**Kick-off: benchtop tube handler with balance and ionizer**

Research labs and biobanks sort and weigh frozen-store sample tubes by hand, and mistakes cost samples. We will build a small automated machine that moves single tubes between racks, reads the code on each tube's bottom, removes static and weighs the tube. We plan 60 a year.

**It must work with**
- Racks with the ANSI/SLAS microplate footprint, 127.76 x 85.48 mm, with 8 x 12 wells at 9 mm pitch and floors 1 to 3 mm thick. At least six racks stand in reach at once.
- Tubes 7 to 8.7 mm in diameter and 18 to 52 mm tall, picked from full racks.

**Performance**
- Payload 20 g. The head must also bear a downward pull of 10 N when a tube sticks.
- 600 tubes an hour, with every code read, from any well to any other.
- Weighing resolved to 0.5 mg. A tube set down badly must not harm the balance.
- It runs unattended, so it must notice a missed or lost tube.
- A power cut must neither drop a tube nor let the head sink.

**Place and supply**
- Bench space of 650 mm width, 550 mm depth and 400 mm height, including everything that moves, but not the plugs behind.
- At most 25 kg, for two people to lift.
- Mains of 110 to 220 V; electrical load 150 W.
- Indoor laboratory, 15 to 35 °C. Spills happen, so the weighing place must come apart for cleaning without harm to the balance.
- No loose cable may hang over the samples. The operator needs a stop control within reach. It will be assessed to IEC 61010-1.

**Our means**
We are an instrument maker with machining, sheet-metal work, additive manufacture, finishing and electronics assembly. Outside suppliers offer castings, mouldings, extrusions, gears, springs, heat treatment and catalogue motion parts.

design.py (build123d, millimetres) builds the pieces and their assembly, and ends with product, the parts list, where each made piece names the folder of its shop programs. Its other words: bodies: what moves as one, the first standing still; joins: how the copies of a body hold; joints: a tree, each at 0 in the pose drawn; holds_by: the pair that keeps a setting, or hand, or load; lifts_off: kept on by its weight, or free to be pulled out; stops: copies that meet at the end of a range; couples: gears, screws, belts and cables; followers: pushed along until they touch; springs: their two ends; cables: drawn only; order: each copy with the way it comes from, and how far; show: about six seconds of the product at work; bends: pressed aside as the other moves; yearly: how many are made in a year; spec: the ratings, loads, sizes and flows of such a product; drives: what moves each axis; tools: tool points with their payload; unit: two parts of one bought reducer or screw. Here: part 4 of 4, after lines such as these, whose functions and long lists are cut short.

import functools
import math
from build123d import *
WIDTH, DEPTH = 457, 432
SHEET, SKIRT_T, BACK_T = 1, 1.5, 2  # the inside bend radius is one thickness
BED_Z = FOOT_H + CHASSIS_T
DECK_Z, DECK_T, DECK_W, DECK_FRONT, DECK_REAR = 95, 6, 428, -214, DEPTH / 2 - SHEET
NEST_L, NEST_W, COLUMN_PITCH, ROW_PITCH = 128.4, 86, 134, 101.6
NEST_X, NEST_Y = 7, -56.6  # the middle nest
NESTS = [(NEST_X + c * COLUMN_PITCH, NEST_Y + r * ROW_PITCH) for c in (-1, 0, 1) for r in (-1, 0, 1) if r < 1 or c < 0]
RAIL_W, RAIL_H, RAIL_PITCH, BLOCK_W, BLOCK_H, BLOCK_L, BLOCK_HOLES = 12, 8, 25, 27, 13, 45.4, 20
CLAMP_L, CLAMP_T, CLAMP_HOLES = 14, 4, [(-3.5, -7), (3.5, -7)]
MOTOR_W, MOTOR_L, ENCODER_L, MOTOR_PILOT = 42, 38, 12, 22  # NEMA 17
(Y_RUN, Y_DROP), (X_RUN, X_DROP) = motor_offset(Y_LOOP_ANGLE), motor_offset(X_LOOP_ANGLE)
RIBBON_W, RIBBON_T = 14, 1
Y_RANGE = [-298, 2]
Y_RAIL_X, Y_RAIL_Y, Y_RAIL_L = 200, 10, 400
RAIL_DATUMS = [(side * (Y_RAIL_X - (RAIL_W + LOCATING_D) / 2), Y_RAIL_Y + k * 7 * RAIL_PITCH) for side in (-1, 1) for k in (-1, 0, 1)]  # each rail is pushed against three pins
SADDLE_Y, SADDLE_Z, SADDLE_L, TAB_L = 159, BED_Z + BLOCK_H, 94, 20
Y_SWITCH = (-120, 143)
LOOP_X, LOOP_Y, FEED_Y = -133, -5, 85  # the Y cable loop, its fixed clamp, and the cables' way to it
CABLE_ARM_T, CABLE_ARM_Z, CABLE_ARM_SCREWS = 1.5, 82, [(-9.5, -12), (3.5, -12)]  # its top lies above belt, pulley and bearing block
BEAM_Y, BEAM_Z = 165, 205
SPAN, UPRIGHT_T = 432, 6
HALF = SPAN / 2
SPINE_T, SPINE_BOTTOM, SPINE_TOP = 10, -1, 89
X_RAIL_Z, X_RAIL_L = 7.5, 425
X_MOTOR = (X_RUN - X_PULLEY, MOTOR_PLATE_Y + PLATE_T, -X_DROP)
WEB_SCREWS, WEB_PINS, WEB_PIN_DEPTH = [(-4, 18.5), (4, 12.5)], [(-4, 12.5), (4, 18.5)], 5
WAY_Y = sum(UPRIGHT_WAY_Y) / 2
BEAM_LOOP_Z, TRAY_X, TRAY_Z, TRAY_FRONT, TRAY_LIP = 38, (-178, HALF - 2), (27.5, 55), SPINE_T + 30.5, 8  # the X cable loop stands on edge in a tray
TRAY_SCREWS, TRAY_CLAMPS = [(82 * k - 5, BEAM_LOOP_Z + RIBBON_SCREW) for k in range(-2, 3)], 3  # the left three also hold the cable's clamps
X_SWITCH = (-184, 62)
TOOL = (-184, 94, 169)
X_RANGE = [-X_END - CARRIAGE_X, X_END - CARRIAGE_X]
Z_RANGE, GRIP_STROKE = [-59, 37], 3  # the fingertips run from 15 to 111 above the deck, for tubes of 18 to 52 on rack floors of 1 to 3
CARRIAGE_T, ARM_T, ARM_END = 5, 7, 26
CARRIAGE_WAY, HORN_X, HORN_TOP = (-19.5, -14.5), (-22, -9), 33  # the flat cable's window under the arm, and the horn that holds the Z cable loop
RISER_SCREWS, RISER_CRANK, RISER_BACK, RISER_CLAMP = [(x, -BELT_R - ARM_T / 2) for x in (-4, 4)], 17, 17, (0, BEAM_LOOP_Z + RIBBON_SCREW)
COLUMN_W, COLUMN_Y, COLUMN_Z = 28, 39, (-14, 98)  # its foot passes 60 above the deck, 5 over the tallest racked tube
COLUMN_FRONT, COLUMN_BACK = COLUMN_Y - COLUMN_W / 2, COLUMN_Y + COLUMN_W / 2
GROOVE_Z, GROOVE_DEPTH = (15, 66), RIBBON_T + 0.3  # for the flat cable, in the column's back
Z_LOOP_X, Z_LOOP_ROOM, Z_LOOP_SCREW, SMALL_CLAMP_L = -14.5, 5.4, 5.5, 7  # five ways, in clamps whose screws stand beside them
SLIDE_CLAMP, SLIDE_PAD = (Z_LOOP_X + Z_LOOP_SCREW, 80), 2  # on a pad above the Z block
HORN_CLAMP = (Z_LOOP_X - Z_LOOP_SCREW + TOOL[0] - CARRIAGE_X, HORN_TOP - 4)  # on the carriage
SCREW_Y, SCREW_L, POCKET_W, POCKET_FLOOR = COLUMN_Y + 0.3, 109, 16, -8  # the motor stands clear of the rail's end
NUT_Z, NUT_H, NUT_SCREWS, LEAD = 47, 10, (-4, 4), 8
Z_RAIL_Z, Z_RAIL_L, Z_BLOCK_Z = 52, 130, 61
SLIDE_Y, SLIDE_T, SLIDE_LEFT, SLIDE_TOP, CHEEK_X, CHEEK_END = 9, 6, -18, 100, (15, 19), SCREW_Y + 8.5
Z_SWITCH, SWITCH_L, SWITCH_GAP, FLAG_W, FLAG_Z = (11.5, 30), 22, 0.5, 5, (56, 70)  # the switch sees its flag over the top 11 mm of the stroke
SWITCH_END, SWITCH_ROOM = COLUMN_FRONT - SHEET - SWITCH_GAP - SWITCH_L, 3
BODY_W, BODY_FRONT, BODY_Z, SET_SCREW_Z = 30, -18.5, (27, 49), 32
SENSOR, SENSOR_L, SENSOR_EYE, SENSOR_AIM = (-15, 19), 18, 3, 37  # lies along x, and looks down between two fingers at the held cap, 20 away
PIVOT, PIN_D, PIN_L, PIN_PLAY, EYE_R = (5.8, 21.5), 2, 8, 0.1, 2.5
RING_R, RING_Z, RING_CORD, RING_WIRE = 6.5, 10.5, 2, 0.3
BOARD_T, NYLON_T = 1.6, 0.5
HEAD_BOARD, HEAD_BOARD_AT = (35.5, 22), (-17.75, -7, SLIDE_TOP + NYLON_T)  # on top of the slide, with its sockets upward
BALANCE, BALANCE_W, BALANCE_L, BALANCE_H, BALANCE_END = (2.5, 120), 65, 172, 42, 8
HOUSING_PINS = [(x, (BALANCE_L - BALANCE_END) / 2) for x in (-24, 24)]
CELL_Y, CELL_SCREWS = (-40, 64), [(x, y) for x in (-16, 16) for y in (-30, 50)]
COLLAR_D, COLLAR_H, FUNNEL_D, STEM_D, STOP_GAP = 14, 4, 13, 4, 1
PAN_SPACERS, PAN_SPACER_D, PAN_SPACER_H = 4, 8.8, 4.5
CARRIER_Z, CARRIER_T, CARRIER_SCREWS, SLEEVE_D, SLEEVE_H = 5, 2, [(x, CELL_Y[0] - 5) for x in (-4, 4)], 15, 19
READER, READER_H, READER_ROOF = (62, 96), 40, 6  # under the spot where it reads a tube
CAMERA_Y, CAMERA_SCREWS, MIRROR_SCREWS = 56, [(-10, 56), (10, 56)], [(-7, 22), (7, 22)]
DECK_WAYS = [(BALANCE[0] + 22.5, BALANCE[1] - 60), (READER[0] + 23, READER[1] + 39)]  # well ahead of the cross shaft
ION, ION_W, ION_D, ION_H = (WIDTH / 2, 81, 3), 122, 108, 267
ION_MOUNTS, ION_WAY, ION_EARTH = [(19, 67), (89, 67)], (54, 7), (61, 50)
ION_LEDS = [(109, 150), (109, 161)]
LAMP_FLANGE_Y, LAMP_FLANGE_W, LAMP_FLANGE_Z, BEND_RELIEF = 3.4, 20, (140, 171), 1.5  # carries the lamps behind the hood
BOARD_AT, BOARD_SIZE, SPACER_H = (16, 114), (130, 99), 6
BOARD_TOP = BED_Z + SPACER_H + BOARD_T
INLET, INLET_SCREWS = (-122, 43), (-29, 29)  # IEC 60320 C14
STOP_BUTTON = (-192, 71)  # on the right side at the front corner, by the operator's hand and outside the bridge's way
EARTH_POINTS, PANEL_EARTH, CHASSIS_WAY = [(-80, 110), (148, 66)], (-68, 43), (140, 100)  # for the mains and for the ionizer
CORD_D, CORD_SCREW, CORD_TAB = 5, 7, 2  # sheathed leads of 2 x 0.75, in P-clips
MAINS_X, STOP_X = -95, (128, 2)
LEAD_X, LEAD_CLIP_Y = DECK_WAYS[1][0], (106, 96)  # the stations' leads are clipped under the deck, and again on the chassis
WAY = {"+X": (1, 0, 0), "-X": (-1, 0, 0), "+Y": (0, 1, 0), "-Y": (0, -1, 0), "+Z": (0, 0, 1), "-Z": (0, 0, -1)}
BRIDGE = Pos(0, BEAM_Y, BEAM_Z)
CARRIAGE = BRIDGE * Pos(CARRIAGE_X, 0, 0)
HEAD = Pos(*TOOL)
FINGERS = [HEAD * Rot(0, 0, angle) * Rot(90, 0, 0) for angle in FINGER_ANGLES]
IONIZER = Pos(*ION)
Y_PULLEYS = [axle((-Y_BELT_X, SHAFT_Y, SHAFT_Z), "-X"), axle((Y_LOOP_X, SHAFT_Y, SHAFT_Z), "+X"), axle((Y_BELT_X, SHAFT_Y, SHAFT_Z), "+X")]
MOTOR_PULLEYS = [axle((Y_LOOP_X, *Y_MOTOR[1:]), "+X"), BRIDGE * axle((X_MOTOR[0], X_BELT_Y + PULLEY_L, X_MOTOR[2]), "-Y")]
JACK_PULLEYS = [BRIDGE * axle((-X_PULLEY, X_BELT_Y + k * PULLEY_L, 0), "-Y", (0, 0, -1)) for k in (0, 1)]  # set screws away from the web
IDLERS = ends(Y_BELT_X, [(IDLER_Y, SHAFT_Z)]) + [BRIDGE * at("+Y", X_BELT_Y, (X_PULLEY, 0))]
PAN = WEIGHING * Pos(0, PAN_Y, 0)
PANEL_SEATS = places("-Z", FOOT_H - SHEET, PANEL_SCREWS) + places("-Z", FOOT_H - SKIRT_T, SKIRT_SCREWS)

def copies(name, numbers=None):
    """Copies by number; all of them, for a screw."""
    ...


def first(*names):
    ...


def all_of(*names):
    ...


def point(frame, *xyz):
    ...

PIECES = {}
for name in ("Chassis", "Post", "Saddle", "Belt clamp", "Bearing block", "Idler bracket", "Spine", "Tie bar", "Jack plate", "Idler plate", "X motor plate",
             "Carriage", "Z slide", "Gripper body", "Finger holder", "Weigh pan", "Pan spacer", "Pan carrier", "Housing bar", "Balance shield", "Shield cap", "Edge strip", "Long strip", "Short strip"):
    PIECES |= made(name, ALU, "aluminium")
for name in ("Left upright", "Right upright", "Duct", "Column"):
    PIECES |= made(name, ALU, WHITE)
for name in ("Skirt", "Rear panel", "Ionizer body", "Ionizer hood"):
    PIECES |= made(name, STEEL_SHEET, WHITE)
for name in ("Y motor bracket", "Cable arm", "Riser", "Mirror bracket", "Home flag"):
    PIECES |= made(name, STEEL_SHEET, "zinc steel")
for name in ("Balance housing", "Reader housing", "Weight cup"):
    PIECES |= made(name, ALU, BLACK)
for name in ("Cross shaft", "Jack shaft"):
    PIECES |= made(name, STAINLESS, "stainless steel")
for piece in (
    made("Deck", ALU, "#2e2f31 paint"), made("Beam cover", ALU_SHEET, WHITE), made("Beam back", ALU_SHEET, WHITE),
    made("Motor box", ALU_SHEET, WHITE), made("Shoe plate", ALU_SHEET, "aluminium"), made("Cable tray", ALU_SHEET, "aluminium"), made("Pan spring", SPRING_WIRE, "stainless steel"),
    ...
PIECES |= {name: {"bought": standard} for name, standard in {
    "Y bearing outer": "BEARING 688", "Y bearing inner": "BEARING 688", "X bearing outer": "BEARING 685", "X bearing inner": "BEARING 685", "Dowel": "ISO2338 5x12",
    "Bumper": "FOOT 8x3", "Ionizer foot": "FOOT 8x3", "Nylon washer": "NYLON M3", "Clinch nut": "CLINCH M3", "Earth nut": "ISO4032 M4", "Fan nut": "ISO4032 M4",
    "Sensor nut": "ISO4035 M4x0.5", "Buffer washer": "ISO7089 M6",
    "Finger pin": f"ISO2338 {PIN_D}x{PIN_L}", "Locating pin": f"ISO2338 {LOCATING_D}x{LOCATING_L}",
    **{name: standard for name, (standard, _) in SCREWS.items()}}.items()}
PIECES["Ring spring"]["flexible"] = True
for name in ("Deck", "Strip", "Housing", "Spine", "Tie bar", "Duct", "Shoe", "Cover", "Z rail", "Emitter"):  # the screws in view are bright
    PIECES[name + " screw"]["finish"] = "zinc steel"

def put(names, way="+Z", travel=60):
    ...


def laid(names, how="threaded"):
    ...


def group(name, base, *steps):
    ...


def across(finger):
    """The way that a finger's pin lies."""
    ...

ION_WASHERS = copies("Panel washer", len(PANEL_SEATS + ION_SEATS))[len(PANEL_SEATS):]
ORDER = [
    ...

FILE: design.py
    group("cable arm", "Cable arm-1", put(copies("Clinch nut", (10, 11)), "-Z"), put(copies("Loop clamp", (4, 5))), put(copies("Loop clamp screw", (4, 5)))),
    group("riser", "Riser-1", put("Clinch nut-12", "+Y"), put("Cable clamp-4", "-Y"), put("Cable clamp screw-3", "-Y")),
    group("bridge", "Spine-1", put("X rail-1", "-Y"), put(copies("X rail screw"), "-Y"), put("X block-1", "-X", 70),
          put("Carriage-1", "-Y"), put(copies("Carriage screw") + ["Small clamp-2"], "-Y"), put("Cable clamp screw-2", "-Y"), put("Belt clamp-3", "+Y"), put(copies("Clamp screw", (5, 6)), "+Z", 110),
          put("@column", "-Y"), put(copies("Column screw"), "+Y"), put("@slide", "-Y"), put(copies("Slide screw"), "-Y"), put(copies("Nut screw"), "+X"),
          put("@gripper", "-Y"), put(copies("Gripper screw"), "-Y"), put(copies("Nylon washer", 2)), put("Head board-1"), put(copies("Head board screw")),
          put("Home switch-2", "+Y"), put(copies("Switch screw", (3, 4)), "+Y"), put(["@jack plate"], "+Y"), put("Idler plate-1", "+Y"), put(copies("Plate screw"), "+Y"),
          put(["Idler-3", "Idler sleeve-3"], "+Y"), put("X idler screw-1", "+Y"), laid(["X belt-1"]),
          put("Cable tray-1", "+Y"), put(copies("Cable clamp", TRAY_CLAMPS), "+Y"), put(copies("Tray screw"), "+Y"), put("@riser", "+Y"), put(copies("Riser screw"), "+Y"),
          put("@X motor", "+Y"), put(copies("Motor plate screw"), "+Y"), laid(["Loop belt-2"]),
          group("left upright", "Left upright-1", put(first("Bumper", "Long liner") + copies("Liner", 2), "+X"), put("@cable arm", "+X"), put(copies("Cable arm screw"), "+X")),
          group("right upright", "Right upright-1", put("Bumper-2", "-X")),
          put("@left upright", "-X"), put(copies("Spine screw", 3), "-X"), put("Tie bar-1"), put("Tie bar screw-1", "-X"),
          put("@right upright", "+X"), put(copies("Spine screw", (4, 5, 6)) + ["Tie bar screw-2"], "+X")),
    put("@bridge", "+Z", 120), put(copies("Dowel", 2), "-X"), put(copies("Dowel", (3, 4)), "+X"), put(copies("Upright screw", 3), "-X"), put(copies("Upright screw", (4, 5, 6)), "+X"),

    group("rear panel", "Rear panel-1", put(copies("Clinch nut", 3), "-Y"), put(first("Inlet", "Transit screw"), "+Y"), put(copies("Inlet screw"), "+Y"),
          put("Panel earth screw-1", "+Y"), put("Toothed washer-3", "-Y"), put("Earth lug-3", "-Y"), put("Earth nut-1", "-Y")),
    put("@rear panel", "+Y"), group("skirt", "Skirt-1", put(copies("Clinch nut", (4, 5)), "-X"), put("Stop button-1", "+X"), put("Stop button nut-1", "-X")), put("@skirt", "-Y", 450),
    put(copies("Panel washer", len(PANEL_SEATS)), "-Z"), put(copies("Panel screw"), "-Z"),
    group("ionizer", "Ionizer body-1", put(copies("Clinch nut", (6, 7, 8, 9)) + first("Emitter", "HV unit"), "-Y", 120), put("Fan-1", "+Z", 130), put(copies("Emitter screw"), "-X"),
          put(copies("Fan screw"), "+X"), put(copies("Fan nut", 4), "-X", 20), put(copies("HV screw") + ["Panel earth screw-2"], "+Y"),
          put("Toothed washer-4", "-Y"), put("Earth lug-4", "-Y"), put("Earth nut-2", "-Y"), laid(["Grommet-1"], "opened"), put(copies("Lamp", 2), "-Y")),
    put("@ionizer", "+X"), put(ION_WASHERS[:2], "+X", 20), put(copies("Ionizer screw"), "+X", 20),
    group("reader", "Reader housing-1", put("Ring light-1"), put("Reader window-1")),
    group("deck", "Deck-1", put(copies("Locating pin", (9, 10))), laid(copies("Plate grommet", 2), "opened"),
          put(copies("Edge strip", 2) + first("Long strip", "Short strip") + copies("Place label", len(NESTS))), put(copies("Strip screw")),
          put(first("Weigh cell", "Housing bar", "Camera", "Mirror bracket", "Weight cup")), put(copies("Mirror screw") + first("Mirror", "Pan carrier", "Check weight")), put(copies("Carrier screw")),
          put("@reader"), put("Balance shield-1"), put(copies("Station screw"), "-Z"), put("Cord clip-7", "-Z"), put("Cord clip screw-7", "-Z")),
    {"put": ["@deck"], "path": [[0, 0, 14], [0, -450, 0]]}, put(copies("Deck screw")), put(copies("Panel top screw"), "+Y"),
    put("Shoe plate-1", "+X", 10), put(copies("Shoe screw", 2), "+X", 20), put("Shoe plate-2", "-X", 10), put(copies("Shoe screw", (3, 4)), "-X", 20),
    put("Duct-1", "-X"), put(copies("Duct screw"), "-X"), put("Motor box-1", "+Y", 70), put(copies("Motor box screw"), "+X"),
    put("Beam back-1", "+Y"), put("Beam cover-1", "+Z", 100), put(copies("Cover screw", (2, 3, 4, 5)), "-Y"), put("Cover screw-1", "-Y", 8), put(copies("Back screw"), "+Y"),
    put("Head cover-1", "-Y", 90), put(copies("Head cover screw"), "-Z", 20), put("Cheek screw-1", "+X", 20),
    group("hood", "Ionizer hood-1", put(copies("Ionizer foot", 4), "-Z")), put("@hood", "+X", 130), put(ION_WASHERS[2:], "+Y"), put(copies("Hood screw"), "+Y"),
    put("Shield cap-1"), put("Pan spring-1"), put("Weigh pan-1"), *[put(spacer) for spacer in copies("Pan spacer", PAN_SPACERS)],
    {"put": ["Balance housing-1"], "path": [[0, 0, 45], [0, -450, 0]]}, put("Housing screw-1", "-Y"),
]

BODIES = {
    "base": ["Chassis-1"],
    "bridge": first("Left upright", "Right upright", "Duct", "Spine", "Cable tray", "Tie bar", "Beam cover", "Beam back", "X rail", "Jack plate", "Idler plate", "X motor plate", "Motor box", "Cable arm", "X belt")
    + copies("Y block", 4) + copies("Dowel", 4) + [c for name in ("Saddle", "Belt clamp", "Shoe plate", "Bumper", "X bearing outer") for c in copies(name, 2)]
    + copies("Liner", 2) + copies("Cable clamp", TRAY_CLAMPS) + ["Long liner-1", "Motor-2", "Loop belt-2", "Home switch-2", "Idler sleeve-3"] + copies("Clamp screw", 4) + copies("Switch screw", (3, 4))
    + copies("Loop clamp", (4, 5)) + copies("Loop clamp screw", (4, 5)) + copies("Clinch nut", (10, 11)) + copies("Locating pin", (7, 8))
    + all_of("Saddle screw", "Upright screw", "Spine screw", "Tie bar screw", "Motor plate screw", "X rail screw", "Plate screw", "X motor screw", "X idler screw",
             "Motor box screw", "Cover screw", "Back screw", "Duct screw", "Shoe screw", "Cable arm screw", "Tray screw"),
    "carriage": first("Carriage", "X block", "Riser", "Column", "Z rail", "Z motor", "Home flag") + ["Belt clamp-3", "Cable clamp-4", "Small clamp-2", "Clinch nut-12"] + copies("Clamp screw", (5, 6))
    + copies("Cable clamp screw", (2, 3)) + all_of("Carriage screw", "Riser screw", "Column screw", "Z rail screw", "Z motor screw"),
    "head": first("Z slide", "Z block", "Lead nut", "Z switch", "Gripper body", "Finger holder", "Ring spring", "Solenoid", "Tube sensor", "Head board", "Head cover", "Small clamp", "Cable clamp screw")
    + copies("Finger pin", 4) + copies("Nylon washer", 2) + copies("Sensor nut", 2)
    + all_of("Slide screw", "Nut screw", "Gripper screw", "Holder set screw", "Head board screw", "Head cover screw", "Cheek screw"),
    "cam": first("Plunger", "Cam"),
    **{finger.lower(): [finger] for finger in copies("Finger", 4)},
    "cross shaft": ["Cross shaft-1"] + copies("Shaft pulley", 3) + copies("Cross shaft set screw") + copies("Y bearing inner", 3) + copies("Y shim", 2),
    "Y rotor": first("Motor shaft", "Motor pulley", "Pulley set screw"),
    "left idler": ["Idler-1"], "right idler": ["Idler-2"], "X idler": ["Idler-3"],
    "jack shaft": ["Jack shaft-1"] + copies("Pulley", 2) + copies("Pulley set screw", (3, 4)) + copies("X bearing inner", 2) + ["X shim-1"],
    "X rotor": ["Motor shaft-2", "Motor pulley-2", "Pulley set screw-2"],
    "Z rotor": ["Lead screw-1"],
    "pan": ["Weigh pan-1"] + copies("Pan spacer", PAN_SPACERS),
}


def turning(name, parent, place, axis):
    return {"name": name, "type": "hinge", "on": parent, "moves": name, "at": point(place, 0, 0, 0), "axis": WAY[axis]}


def sliding(name, parent, child, where, axis, travel):
    return {"name": name, "type": "slide", "on": parent, "moves": child, "at": where, "axis": WAY[axis], "range": travel}


DEGREES_A_MM = 360 / 40

# Sockets, by their place on each board
SOCKETS = {"supply": (8, 20), "stop": (8, 60), "Y motor": (22, 5), "X motor": (38, 5), "Z motor": (80, 5), "head": (101, 5), "X encoder": (53, 5), "Y encoder": (92, 15), "Y home": (106, 15),
           "X home": (114, 5), "ionizer": (120, 24), "light": (120, 40), "balance": (84, 69), "camera": (112, 69)}
HEAD_SOCKETS = {"controller": (7, 11.5), "solenoid": (29, 11.5), "tube": (13.3, 18.5), "home": (22.2, 18.5)}
# Where each group of ways lies in the flat cables: across their width, and in their two layers
LANES = {"X motor": (4.4, 0.5), "X encoder": (-0.6, 0.5), "X home": (-5.1, 0.5), "Z motor": (2.5, -0.5), "head": (-4, -0.5)}
PLAN = Location()


def run(body, frame, r, *corners):
    """Points along a cable's way, with its corners rounded."""
    spots, way = [Vector(*point(frame, *c)) for c in corners], []
    for k, spot in enumerate(spots):
        legs = [spots[j + 1] - spots[j] for j in (k - 1, k) if 0 <= j < len(spots) - 1]
        back = r * math.tan(math.radians(legs[0].get_angle(legs[-1])) / 2)
        for side, leg in zip((-1, 1), legs):
            way.append([body, list(spot + leg.normalized() * side * min(back, 0.49 * leg.length)), list(leg.normalized())])
    return way

def cable(d, colour, *runs):
    return {"d": d, "finish": colour + " rubber", "through": [p for some in runs for p in some]}


def socket(name, z=None, beside=0):
    """Where a plug sits on the controller, or a point above it."""
    return (BOARD_AT[0] + SOCKETS[name][0] + beside, BOARD_AT[1] + SOCKETS[name][1], z or BOARD_TOP + 6)


def head_socket(name, z=None, pin=0):
    return (HEAD_BOARD_AT[0] + HEAD_SOCKETS[name][0] + 1.25 * pin, HEAD_BOARD_AT[1] + HEAD_SOCKETS[name][1], z or HEAD_BOARD_AT[2] + BOARD_T + 6)


def in_base(d, colour, *corners):
    return cable(d, colour, run("base", PLAN, 3.3 * d, *corners))


def in_head(d, colour, name, *corners, pin=0):
    """Ends in a socket of the head board, from above."""
    return cable(d, colour, run("head", HEAD, 3.1 * d, *corners, head_socket(name, corners[-1][2], pin), head_socket(name, None, pin)))


def in_ionizer(d, colour, *corners):
    return cable(d, colour, run("base", IONIZER, 3.3 * d, *corners))


DUCT_X, RIBBON_R, IN_CLAMP = -HALF - UPRIGHT_T - 2.3, 3.2, RIBBON_T / 2


def to_bridge(name):
    """From the controller along the floor, through the Y loop, along the cable arm, past the deck's edge and up into the duct."""
    (u, v), start = LANES[name], socket(name)[0]
    x, feed, way, floor, arm = LOOP_X - u, FEED_Y + u, BEAM_Y + WAY_Y - u, BED_Z + RIBBON_T - v, CABLE_ARM_Z + RIBBON_T + v
    lying = run("base", PLAN, RIBBON_R, socket(name), socket(name, 60), (start, feed, 60), (start - 10, feed, 54 - v), (-30, feed, 54 - v), (-70, feed, floor), (x, feed, floor), (x, LOOP_Y - 5, floor))
    inside = v - HALF - UPRIGHT_T / 2
    return lying + run("bridge", PLAN, RIBBON_R, (x, Y_SWITCH[1] - 5, arm), (x, way, arm), (inside, way, arm), (inside, way, 103), (DUCT_X + v, way, 113), (DUCT_X + v, way, 140))


def from_duct(name, z, *corners):
    """Up the duct, and in through the upright at the height z."""
    u, v = LANES[name]
    return run("bridge", BRIDGE, RIBBON_R, (DUCT_X + v, WAY_Y - u, -50), (DUCT_X + v, WAY_Y - u, z - v), (corners[0][0], WAY_Y - u, z - v), *corners)


def to_carriage(name, *corners):
    """Along the tray, through the X loop and its clamp, round the riser's edge and down its back, under the arm, through the window and up the column's groove."""
    u, lane, wall = LANES[name][0], BEAM_LOOP_Z - LANES[name][0], SPINE_T + SHEET + IN_CLAMP
    front, back, edge = ARM_END + RISER_BACK - SHEET - IN_CLAMP, ARM_END + RISER_BACK + IN_CLAMP, -CLAMP_L / 2 - RIBBON_R
    under, groove = sum(CARRIAGE_WAY) / 2, -BLOCK_H - CARRIAGE_T - GROOVE_DEPTH / 2
    beam = from_duct(name, 27, (-209, WAY_Y - u, lane), (-209, wall, lane), (TRAY_SCREWS[TRAY_CLAMPS - 1][0] + CLAMP_L / 2, wall, lane))
    return beam + run("carriage", CARRIAGE, RIBBON_R, (CLAMP_L / 2, front, lane), (edge, front, lane), (edge, front + 2 * RIBBON_R, lane), (u, front + 2 * RIBBON_R, lane), (u, back, 24),
                      (u, back, RISER_CRANK - 2), (u, ARM_END + 3.3, RISER_CRANK - 2), (u, ARM_END + 3.3, under), (u, groove, under), (u, groove, 24), (u, groove + 2, 30), *corners)


def from_station(d, colour, name, lane, *corners, beside=0):
    """Through the clip under the deck, round the service loop before it, over the stop button's lead, through the clip on the chassis and low over the board."""
    x, high, low = LEAD_X + lane[0], DECK_Z - DECK_T - CORD_D / 2 - 1 + lane[1], MAINS_Z - lane[1]
    return cable(d, colour, run("base", PLAN, 3.3 * d, *corners, (x, corners[-1][1] - 22, high), (x, LEAD_CLIP_Y[0] - 6, high)),
                 run("base", PLAN, 26, (x, 80, high), (x, -2, high), (x, -2, low + 6), (x, 52, low + 6)),
                 run("base", PLAN, 3.3 * d, (x, 54, low + 6), (x, 64, low + 6), (x, 86, low), (x, LEAD_CLIP_Y[1] + 12, low), (x, 116, low + 24), socket(name, low + 24, beside), socket(name, None, beside)))


Z_LOOP_LOW, Z_LOOP_FRONT, Z_LOOP_BACK = 42, SLIDE_Y + SLIDE_T + SLIDE_PAD + IN_CLAMP, COLUMN_BACK - IN_CLAMP
HORN_WAY, MAINS_Z = (HORN_CLAMP[0] + Z_LOOP_SCREW, -BLOCK_H - CARRIAGE_T - IN_CLAMP), BED_Z + 1 + CORD_D / 2

# Rails:  mains 110-220 V, 2 A fuse, by a sheathed lead in two clips from the inlet to the supply.
#         Earth wires go to chassis, rear panel, supply, ionizer body and HV unit, and to the supply's 0 V; toothed washers bond the skirt and the ionizer's hood.
#         +24V, 6.5 A, from the supply through the controller's 5 A fuse; AUX, behind a further 1.5 A fuse: light, balance, U1.
#         VMOT, 24 V 4.5 A: +24V through the stop button, to the three drivers, and by a fuse each to the head (0.5 A, resettable) and the ionizer (0.5 A).
#         +5V, 1 A, from U1: logic, encoders, optical switches.
# Y motor 1.2 A: driver A1, its own cable.  X motor 1.2 A: A2, the X flat cable.  Z motor 0.7 A: A3, the head's flat cable, straight to its socket.
# Encoders and home switches: Y by their own cables, X by the X flat cable, Z by the head's; the Z switch and the tube sensor by the head board.
# Solenoid, 1 A pull and 0.5 A hold: Q3 by PWM, the head's flat cable and the head board.  Ring light: Q1.  Ionizer with fan and lamps: Q2.
# Weigh cell and camera: straight to their rear sockets, by unlike plugs; the camera's USB passes the TVS array U4.  No brakes.
# Rolling loops, screwed down at both ends:  Y, both flat cables, 245 long, R29.  X, the head's 13 ways, 246 long, R15, in a tray.  Z, its last 5 ways, 109 long, R17.
CABLES = [
    in_base(CORD_D, "black", (INLET[0], 186, 48), (INLET[0], 175, 48), (MAINS_X, 166, MAINS_Z), (MAINS_X, 120, MAINS_Z), (MAINS_X, 102, 31), (MAINS_X, 84, 31), (MAINS_X, 72, MAINS_Z), (MAINS_X, 44, MAINS_Z), (MAINS_X, 44, 62), (-72, 30, 62), (-72, 30, 40)),
    in_base(2, "green", (-104, 186, 48), (-104, 178, 48), (-94, 172, 44), (-94, 136, 38), (EARTH_POINTS[0][0], 134, 26.5), (EARTH_POINTS[0][0], EARTH_POINTS[0][1] + 14, 26.5)),
    in_base(2, "green", (EARTH_POINTS[0][0] + 2, EARTH_POINTS[0][1] + 11, 26.5), (-58, EARTH_POINTS[0][1] + 11, 28), (-58, 100, 46), (-58, 62, 48), (-58, 33, 50), (-58, 33, 40)),
    in_base(2, "green", (-55, 30, 40), (-55, 30, 50), (-30, 30, 50), (-30, 30, 40)),  # to 0 V
    in_base(2, "green", (-101, 186, 44), (-101, 177, 44), (-93, 177, 42), (-93, 186, 36), (-93, 212.5, 43), (PANEL_EARTH[0] - 14, 212.5, 43)),
    *[in_base(2, colour, (x, 33, 40), (x, 33, 50), (x, 60, 48), (x, socket("supply")[1] + y, 36), (socket("supply")[0] - 4, socket("supply")[1] + y, 36))
      for colour, x, y in (("red", -12, -2.5), ("black", -21, 2.5))],
    in_base(CORD_D, "red", (WIDTH / 2 - 26, *STOP_BUTTON), (192, *STOP_BUTTON), (174, -200, STOP_BUTTON[1]), (STOP_X[0], -200, STOP_BUTTON[1]), (STOP_X[0], -200, MAINS_Z), (STOP_X[0], 56, MAINS_Z),
            (STOP_X[1], 56, MAINS_Z), (STOP_X[1], 145, MAINS_Z), (STOP_X[1], socket("stop")[1], 36), (socket("stop")[0] - 4, socket("stop")[1], 36)),
    in_base(3, "black", socket("Y motor"), socket("Y motor", 54), (-72, 119, 54), (-72, 142, 46.5)),
    in_base(2.5, "grey", socket("Y encoder"), socket("Y encoder", 72), (-84, 126, 72), (-84, 126, 46.5), (-84, 146, 46.5)),
    in_base(2, "grey", socket("Y home"), socket("Y home", 76), (-104, 130, 76), (-104, 130, 31), (-115, 130, 31), (-115, 139.8, 31)),
    cable(RIBBON_T, "black", to_bridge("X motor"), from_duct("X motor", -21, (-212, 83, -X_DROP), (X_MOTOR[0] - MOTOR_W / 2 - 3, 83, -X_DROP))),
    cable(RIBBON_T, "grey", to_bridge("X encoder"), from_duct("X encoder", -25, (-210, 60, -29), (-210, 95, -29), (X_MOTOR[0] - 20, 95, -29))),
    cable(RIBBON_T, "grey", to_bridge("X home"), from_duct("X home", 26, (-203, 33, 53), (-200, 12, 57.5), (X_SWITCH[0] - 3.2, 12, 57.5))),
    cable(RIBBON_T, "white", to_bridge("Z motor"), to_carriage("Z motor", (LANES["Z motor"][0], -16.3, 81))),
    cable(RIBBON_T, "white", to_bridge("head"), to_carriage("head", (-4, -13, 43), (HORN_WAY[0], -12, 43), (HORN_WAY[0], -12, 36.5), (*HORN_WAY, 36.5), (*HORN_WAY, HORN_CLAMP[1] - SMALL_CLAMP_L / 2)),
          run("carriage", HEAD, RIBBON_R, (Z_LOOP_X, Z_LOOP_BACK, 55), (Z_LOOP_X, Z_LOOP_BACK, Z_LOOP_LOW)),
          run("head", HEAD, RIBBON_R, (Z_LOOP_X, Z_LOOP_FRONT, Z_LOOP_LOW), (Z_LOOP_X, Z_LOOP_FRONT, 113), head_socket("controller", 113), head_socket("controller"))),
    *[in_head(1, colour, "solenoid", (12, y, 90), (18.7, y, 90), (18.7, y, 104), (17, y + 3, top), pin=pin) for colour, y, top, pin in (("red", -0.5, 113, -0.5), ("black", 0.7, 111.5, 0.5))],
    in_head(1.2, "black", "tube", (SENSOR_L - SENSOR_EYE, *SENSOR), (18.7, *SENSOR), (18.7, SENSOR[0], 45), (18.7, 4, 82), (18.7, 5, 108), (17, 9, 116.5)),
    in_head(1.2, "black", "home", (Z_SWITCH[0], SWITCH_END, Z_SWITCH[1]), (Z_SWITCH[0], -6, Z_SWITCH[1]), (17.3, -8, Z_SWITCH[1]), (17.3, -8, 42), (18.7, 7, 70), (18.7, 7, 105), (16.5, 11.5, 113)),
    # The stations' leads share one service loop, 228 long, which lies between their two clips, 80 and more ahead of the cross shaft
    from_station(3, "black", "balance", (-1, 0), (DECK_WAYS[0][0], BALANCE[1] + CELL_Y[0], 112), (*DECK_WAYS[0], 112), (*DECK_WAYS[0], 77), (54, 132, 84), (LEAD_X - 1, 132, 84)),
    from_station(2.2, "black", "camera", (1.4, 0), (71, READER[1] + CAMERA_Y + 12, 116), (71, 179, 116), *[(LEAD_X + 1.4, y, z) for y, z in ((179, 116), (DECK_WAYS[1][1] + 1.2, 116), (DECK_WAYS[1][1] + 1.2, 78))]),
    *[from_station(1.2, colour, "light", (0.4, 3 * k), (READER[0] + k, READER[1] + 10 - k, 131.5), (READER[0] + k, READER[1] + 10 - k, 123), *[(LEAD_X + k, DECK_WAYS[1][1] - 1.5, z) for z in (123, 81)], beside=k)
      for colour, k in (("red", -0.6), ("black", 0.6))],
    in_base(3, "black", socket("ionizer"), socket("ionizer", 54), (CHASSIS_WAY[0], CHASSIS_WAY[1] + 1.5, 54), (CHASSIS_WAY[0], CHASSIS_WAY[1] + 1.5, 7), (190, ION[1] + ION_WAY[0] + 1, 10),
            (260, ION[1] + ION_WAY[0] + 1, 10), (270, 170, 40), (270, 174, 83)),
    in_base(2, "green", (EARTH_POINTS[1][0], EARTH_POINTS[1][1] + 14, 26.5), (EARTH_POINTS[1][0], 87, 26.5), (146, 88, 40), (CHASSIS_WAY[0], CHASSIS_WAY[1] - 1.5, 40), (CHASSIS_WAY[0], CHASSIS_WAY[1] - 1.5, 7),
            (192, ION[1] + ION_WAY[0] - 1.5, 10), (280, ION[1] + ION_WAY[0] - 1.5, 10), point(IONIZER, ION_EARTH[0] + 2, 103.5, 20), point(IONIZER, ION_EARTH[0] + 14, 103.5, 20)),
    in_ionizer(2, "green", (ION_EARTH[0], 103.5, ION_EARTH[1] + 14), (ION_EARTH[0], 103.5, 80)),  # the HV unit's earth
    in_ionizer(3, "red", (45, 93, 120), (45, 93, 160), (34, 48, 160), (21, 48, 160)),  # high voltage
    *[in_ionizer(1.2, colour, (44, y, 80), (44, y, 72), (108, y - 13, 72), (108, y - 13, 146)) for colour, y in (("red", 93), ("black", 94.3))],  # fan, from the unit's input
    *[in_ionizer(1.2, "black", (70 + k * 4, 81, 110), (70 + k * 4, 50, 110), (84 + k * 4, 12, z), (x - 2, LAMP_FLANGE_Y + 8, z)) for k, (x, z) in enumerate(ION_LEDS)],
]

PICK, LIFT = -33, 59  # a tube of any length is lifted only until its foot is 60 above the deck
CARRY = PICK + LIFT
SHOW = [
    {"move": {"Z": CARRY}, "seconds": 0.3},
    {"move": {"X": NEST_X - COLUMN_PITCH - 4.5 - TOOL[0], "Y": NEST_Y - 4.5 - TOOL[1]}, "seconds": 0.7},
    {"move": {"grip": GRIP_STROKE}, "seconds": 0.1}, {"move": {"Z": PICK}, "seconds": 0.5}, {"move": {"grip": 0}, "seconds": 0.2}, {"move": {"Z": CARRY}, "seconds": 0.5},
    {"move": {"X": READER[0] - TOOL[0], "Y": READER[1] - TOOL[1]}, "seconds": 0.7}, {"light": True, "seconds": 0.3},
    {"move": {"X": NEST_X + COLUMN_PITCH + 49.5 - TOOL[0], "Y": NEST_Y - ROW_PITCH - 31.5 - TOOL[1]}, "seconds": 0.9},
    {"move": {"Z": PICK}, "seconds": 0.5}, {"move": {"grip": GRIP_STROKE}, "seconds": 0.1}, {"move": {"Z": CARRY}, "seconds": 0.5}, {"move": {"grip": 0}, "seconds": 0.1},
    {"move": {"X": 0, "Y": 0}, "seconds": 1}, {"move": {"Z": 0}, "seconds": 0.3},
]

product = {
    "name": "Automated tube handler with balance and ionizer",
    "yearly": 60,
    "pieces": PIECES,
    "bodies": BODIES,
    # The bearings' inner rings are held by removable retaining compound; the lamps snap in behind their barbs
    "joins": [[f"Y bearing outer-{k}", f"Bearing block-{k}", "press"] for k in (1, 2, 3)] + [[c, "Cross shaft-1", "glue"] for c in copies("Y bearing inner", 3)]
    + [["X bearing outer-1", "Jack plate-1", "press"], ["X bearing outer-2", "X motor plate-1", "press"]] + [[c, "Jack shaft-1", "glue"] for c in copies("X bearing inner", 2)]
    + [[f"Dowel-{k}", f"Saddle-{(k + 1) // 2}", "press"] for k in (1, 2, 3, 4)] + [[c, "Finger holder-1", "press"] for c in copies("Finger pin", 4)]
    + [[f"Locating pin-{k}", plate + "-1", "press"] for k, plate in enumerate(["Chassis"] * len(RAIL_DATUMS) + ["Jack plate"] * len(WEB_PINS) + ["Deck"] * len(HOUSING_PINS), 1)]
    + [[f"Clinch nut-{k}", sheet + "-1", "press"] for k, sheet in enumerate(["Rear panel"] * 3 + ["Skirt"] * 2 + ["Ionizer body"] * 4 + ["Cable arm"] * 2 + ["Riser"], 1)]
    + [[c, "Deck-1", "glue"] for c in copies("Place label", len(NESTS))] + [[c, "Ionizer hood-1", "glue"] for c in copies("Ionizer foot", 4)]
    + [[c, "Left upright-1", "glue"] for c in copies("Liner", 2) + ["Long liner-1"]] + [[c, "Controller-1", "solder"] for c in copies("Stepper driver", 2)]
    + [[c, "Ionizer body-1", "snap"] for c in copies("Lamp", 2)] + [[c, under, "rests"] for under, c in zip(BODIES["pan"], BODIES["pan"][1:])]
    + [["Bumper-1", "Left upright-1", "glue"], ["Bumper-2", "Right upright-1", "glue"], ["Mirror-1", "Mirror bracket-1", "glue"], ["Home flag-1", "Column-1", "glue"],
       ["Ring light-1", "Reader housing-1", "glue"], ["Reader window-1", "Reader housing-1", "glue"], ["Check weight-1", "Weight cup-1", "rests"],
       ["Shield cap-1", "Balance shield-1", "rests"]],
    "joints": [
        sliding("Y", "base", "bridge", [-Y_RAIL_X, SADDLE_Y, SADDLE_Z], "+Y", Y_RANGE),
        sliding("X", "bridge", "carriage", point(CARRIAGE, 0, -RAIL_H, X_RAIL_Z), "+X", X_RANGE),
        sliding("Z", "carriage", "head", point(HEAD, 0, COLUMN_FRONT - 6.5, Z_BLOCK_Z), "+Z", Z_RANGE),
        sliding("grip", "head", "cam", point(HEAD, 0, 0, BODY_Z[1]), "-Z", [0, GRIP_STROKE]),
        *[{"name": f"finger-{k}", "type": "hinge", "on": "head", "moves": f"finger-{k}", "at": point(place, *PIVOT, 0), "axis": across(place), "range": [0, 6]} for k, place in enumerate(FINGERS, 1)],
        turning("cross shaft", "base", Y_PULLEYS[1], "+X"), turning("Y rotor", "base", MOTOR_PULLEYS[0], "+X"),
        turning("left idler", "base", IDLERS[0], "+X"), turning("right idler", "base", IDLERS[1], "+X"),
        turning("jack shaft", "bridge", JACK_PULLEYS[0], "-Y"), turning("X rotor", "bridge", MOTOR_PULLEYS[1], "-Y"), turning("X idler", "bridge", IDLERS[2], "-Y"),
        turning("Z rotor", "carriage", HEAD * Pos(0, SCREW_Y, COLUMN_Z[1]), "-Z"),
        sliding("pan", "base", "pan", point(PAN, 0, 0, CARRIER_Z + SLEEVE_H / 2), "+Z", [-STOP_GAP, 0]) | {"lifts_off": True, "holds_by": "load"},
    ],
    "stops": [{"joint": joint, "at": end, "between": pair} for joint, end, pair in (
        ("Y", Y_RANGE[0], ["Saddle-1", "Buffer-1"]), ("Y", Y_RANGE[1], ["Saddle-1", "Buffer-2"]), ("X", X_RANGE[0], ["X block-1", "Bumper-1"]), ("X", X_RANGE[1], ["X block-1", "Bumper-2"]),
        ("Z", Z_RANGE[0], ["Lead nut-1", "Column-1"]), ("Z", Z_RANGE[1], ["Lead nut-1", "Column-1"]), ("grip", 0, ["Plunger-1", "Solenoid-1"]), ("grip", GRIP_STROKE, ["Plunger-1", "Solenoid-1"]),
        ("pan", -STOP_GAP, ["Weigh pan-1", "Deck-1"]))],
    "couples": [
        {"follows": "cross shaft", "drive": "Y", "ratio": DEGREES_A_MM, "between": ["Shaft pulley-1", "Belt clamp-1"], "belt": "Y belt-1"},
        {"follows": "Y rotor", "drive": "cross shaft", "between": ["Motor pulley-1", "Shaft pulley-2"], "belt": "Loop belt-1"},
        {"follows": "left idler", "drive": "cross shaft", "between": ["Idler-1", "Shaft pulley-1"], "belt": "Y belt-1"},
        {"follows": "right idler", "drive": "cross shaft", "between": ["Idler-2", "Shaft pulley-3"], "belt": "Y belt-2"},
        {"follows": "jack shaft", "drive": "X", "ratio": DEGREES_A_MM, "between": ["Pulley-1", "Belt clamp-3"], "belt": "X belt-1"},
        {"follows": "X rotor", "drive": "jack shaft", "between": ["Motor pulley-2", "Pulley-2"], "belt": "Loop belt-2"},
        {"follows": "X idler", "drive": "jack shaft", "between": ["Idler-3", "Pulley-1"], "belt": "X belt-1"},
        {"follows": "Z rotor", "drive": "Z", "ratio": 360 / LEAD, "between": ["Lead screw-1", "Lead nut-1"], "unit": True},
    ],
    "followers": [{"joint": finger.lower(), "between": [finger, "Cam-1"], "toward": -1} for finger in copies("Finger", 4)],
    "bends": [["Ring spring-1", finger] for finger in copies("Finger", 4)],
    # The garter spring draws each pair of opposite fingers together
    "springs": [{"copy": "Ring spring-1", **{end: [f"finger-{k + 1}", point(FINGERS[k], RING_R, RING_Z, 0)] for end, k in zip(("from", "to"), pair)}} for pair in ((0, 2), (1, 3))]
    + [{"copy": "Pan spring-1", "from": ["base", point(PAN, 0, 0, CARRIER_Z + SLEEVE_H)], "to": ["pan", point(PAN, 0, 0, BALANCE_H - COLLAR_H)]}],
    # 0.4 N m on a pitch radius of 6.37 gives 63 N at rest; 0.07 N m less the nut's drag, on a lead of 8 at 55%, gives 26 N; rated is what is left at speed.
    # With friction, Y asks 22 N at 3 m/s2, X 10 N at 4 m/s2, and Z 4 N. The head's 3.3 N turn the screw with 4.2 mN m at most, about half the nut's drag, so it stays up without power.
    # The greased cam asks 12 N at the start of its stroke, where the solenoid gives 17 N cold and 14 N warm, and 16 N at the cone's end, where it gives 19 N warm.
    # The solenoid is pulsed with 22 W for 0.1 s, which gives 30 N at the end of the stroke, and is then held with 5 W of the 7 that it bears: 30 x 5 / 22 = 6.8 N cold, and 5.6 N warm.
    # On the dwell the springs push back with 4.3 N without friction, so the fingers stay open; against a friction of 0.18 they still push with 0.6 N, so the fingers shut.
    "drives": [
        {"joint": "Y", "by": ["Motor-1", "Motor shaft-1"], "rated": 35, "peak": 60, "speed": 400},
        {"joint": "X", "by": ["Motor-2", "Motor shaft-2"], "rated": 35, "peak": 60, "speed": 500},
        {"joint": "Z", "by": ["Z motor-1", "Lead screw-1"], "rated": 16, "peak": 26, "speed": 150},
        {"joint": "grip", "by": ["Solenoid-1", "Plunger-1"], "rated": 14, "peak": 17, "speed": 30},
    ],
    "tools": [{"on": "Finger holder-1", "at": list(TOOL), "payload_kg": 0.02}],
    "cables": CABLES,
    "order": ORDER,
    "show": SHOW,
    "spec": {"grams": 20000, "volts": 220, "watts": 150, "loads": [{"on": "Gripper body-1", "newtons": 10, "way": [0, 0, -1], "at": list(TOOL)}]},
}
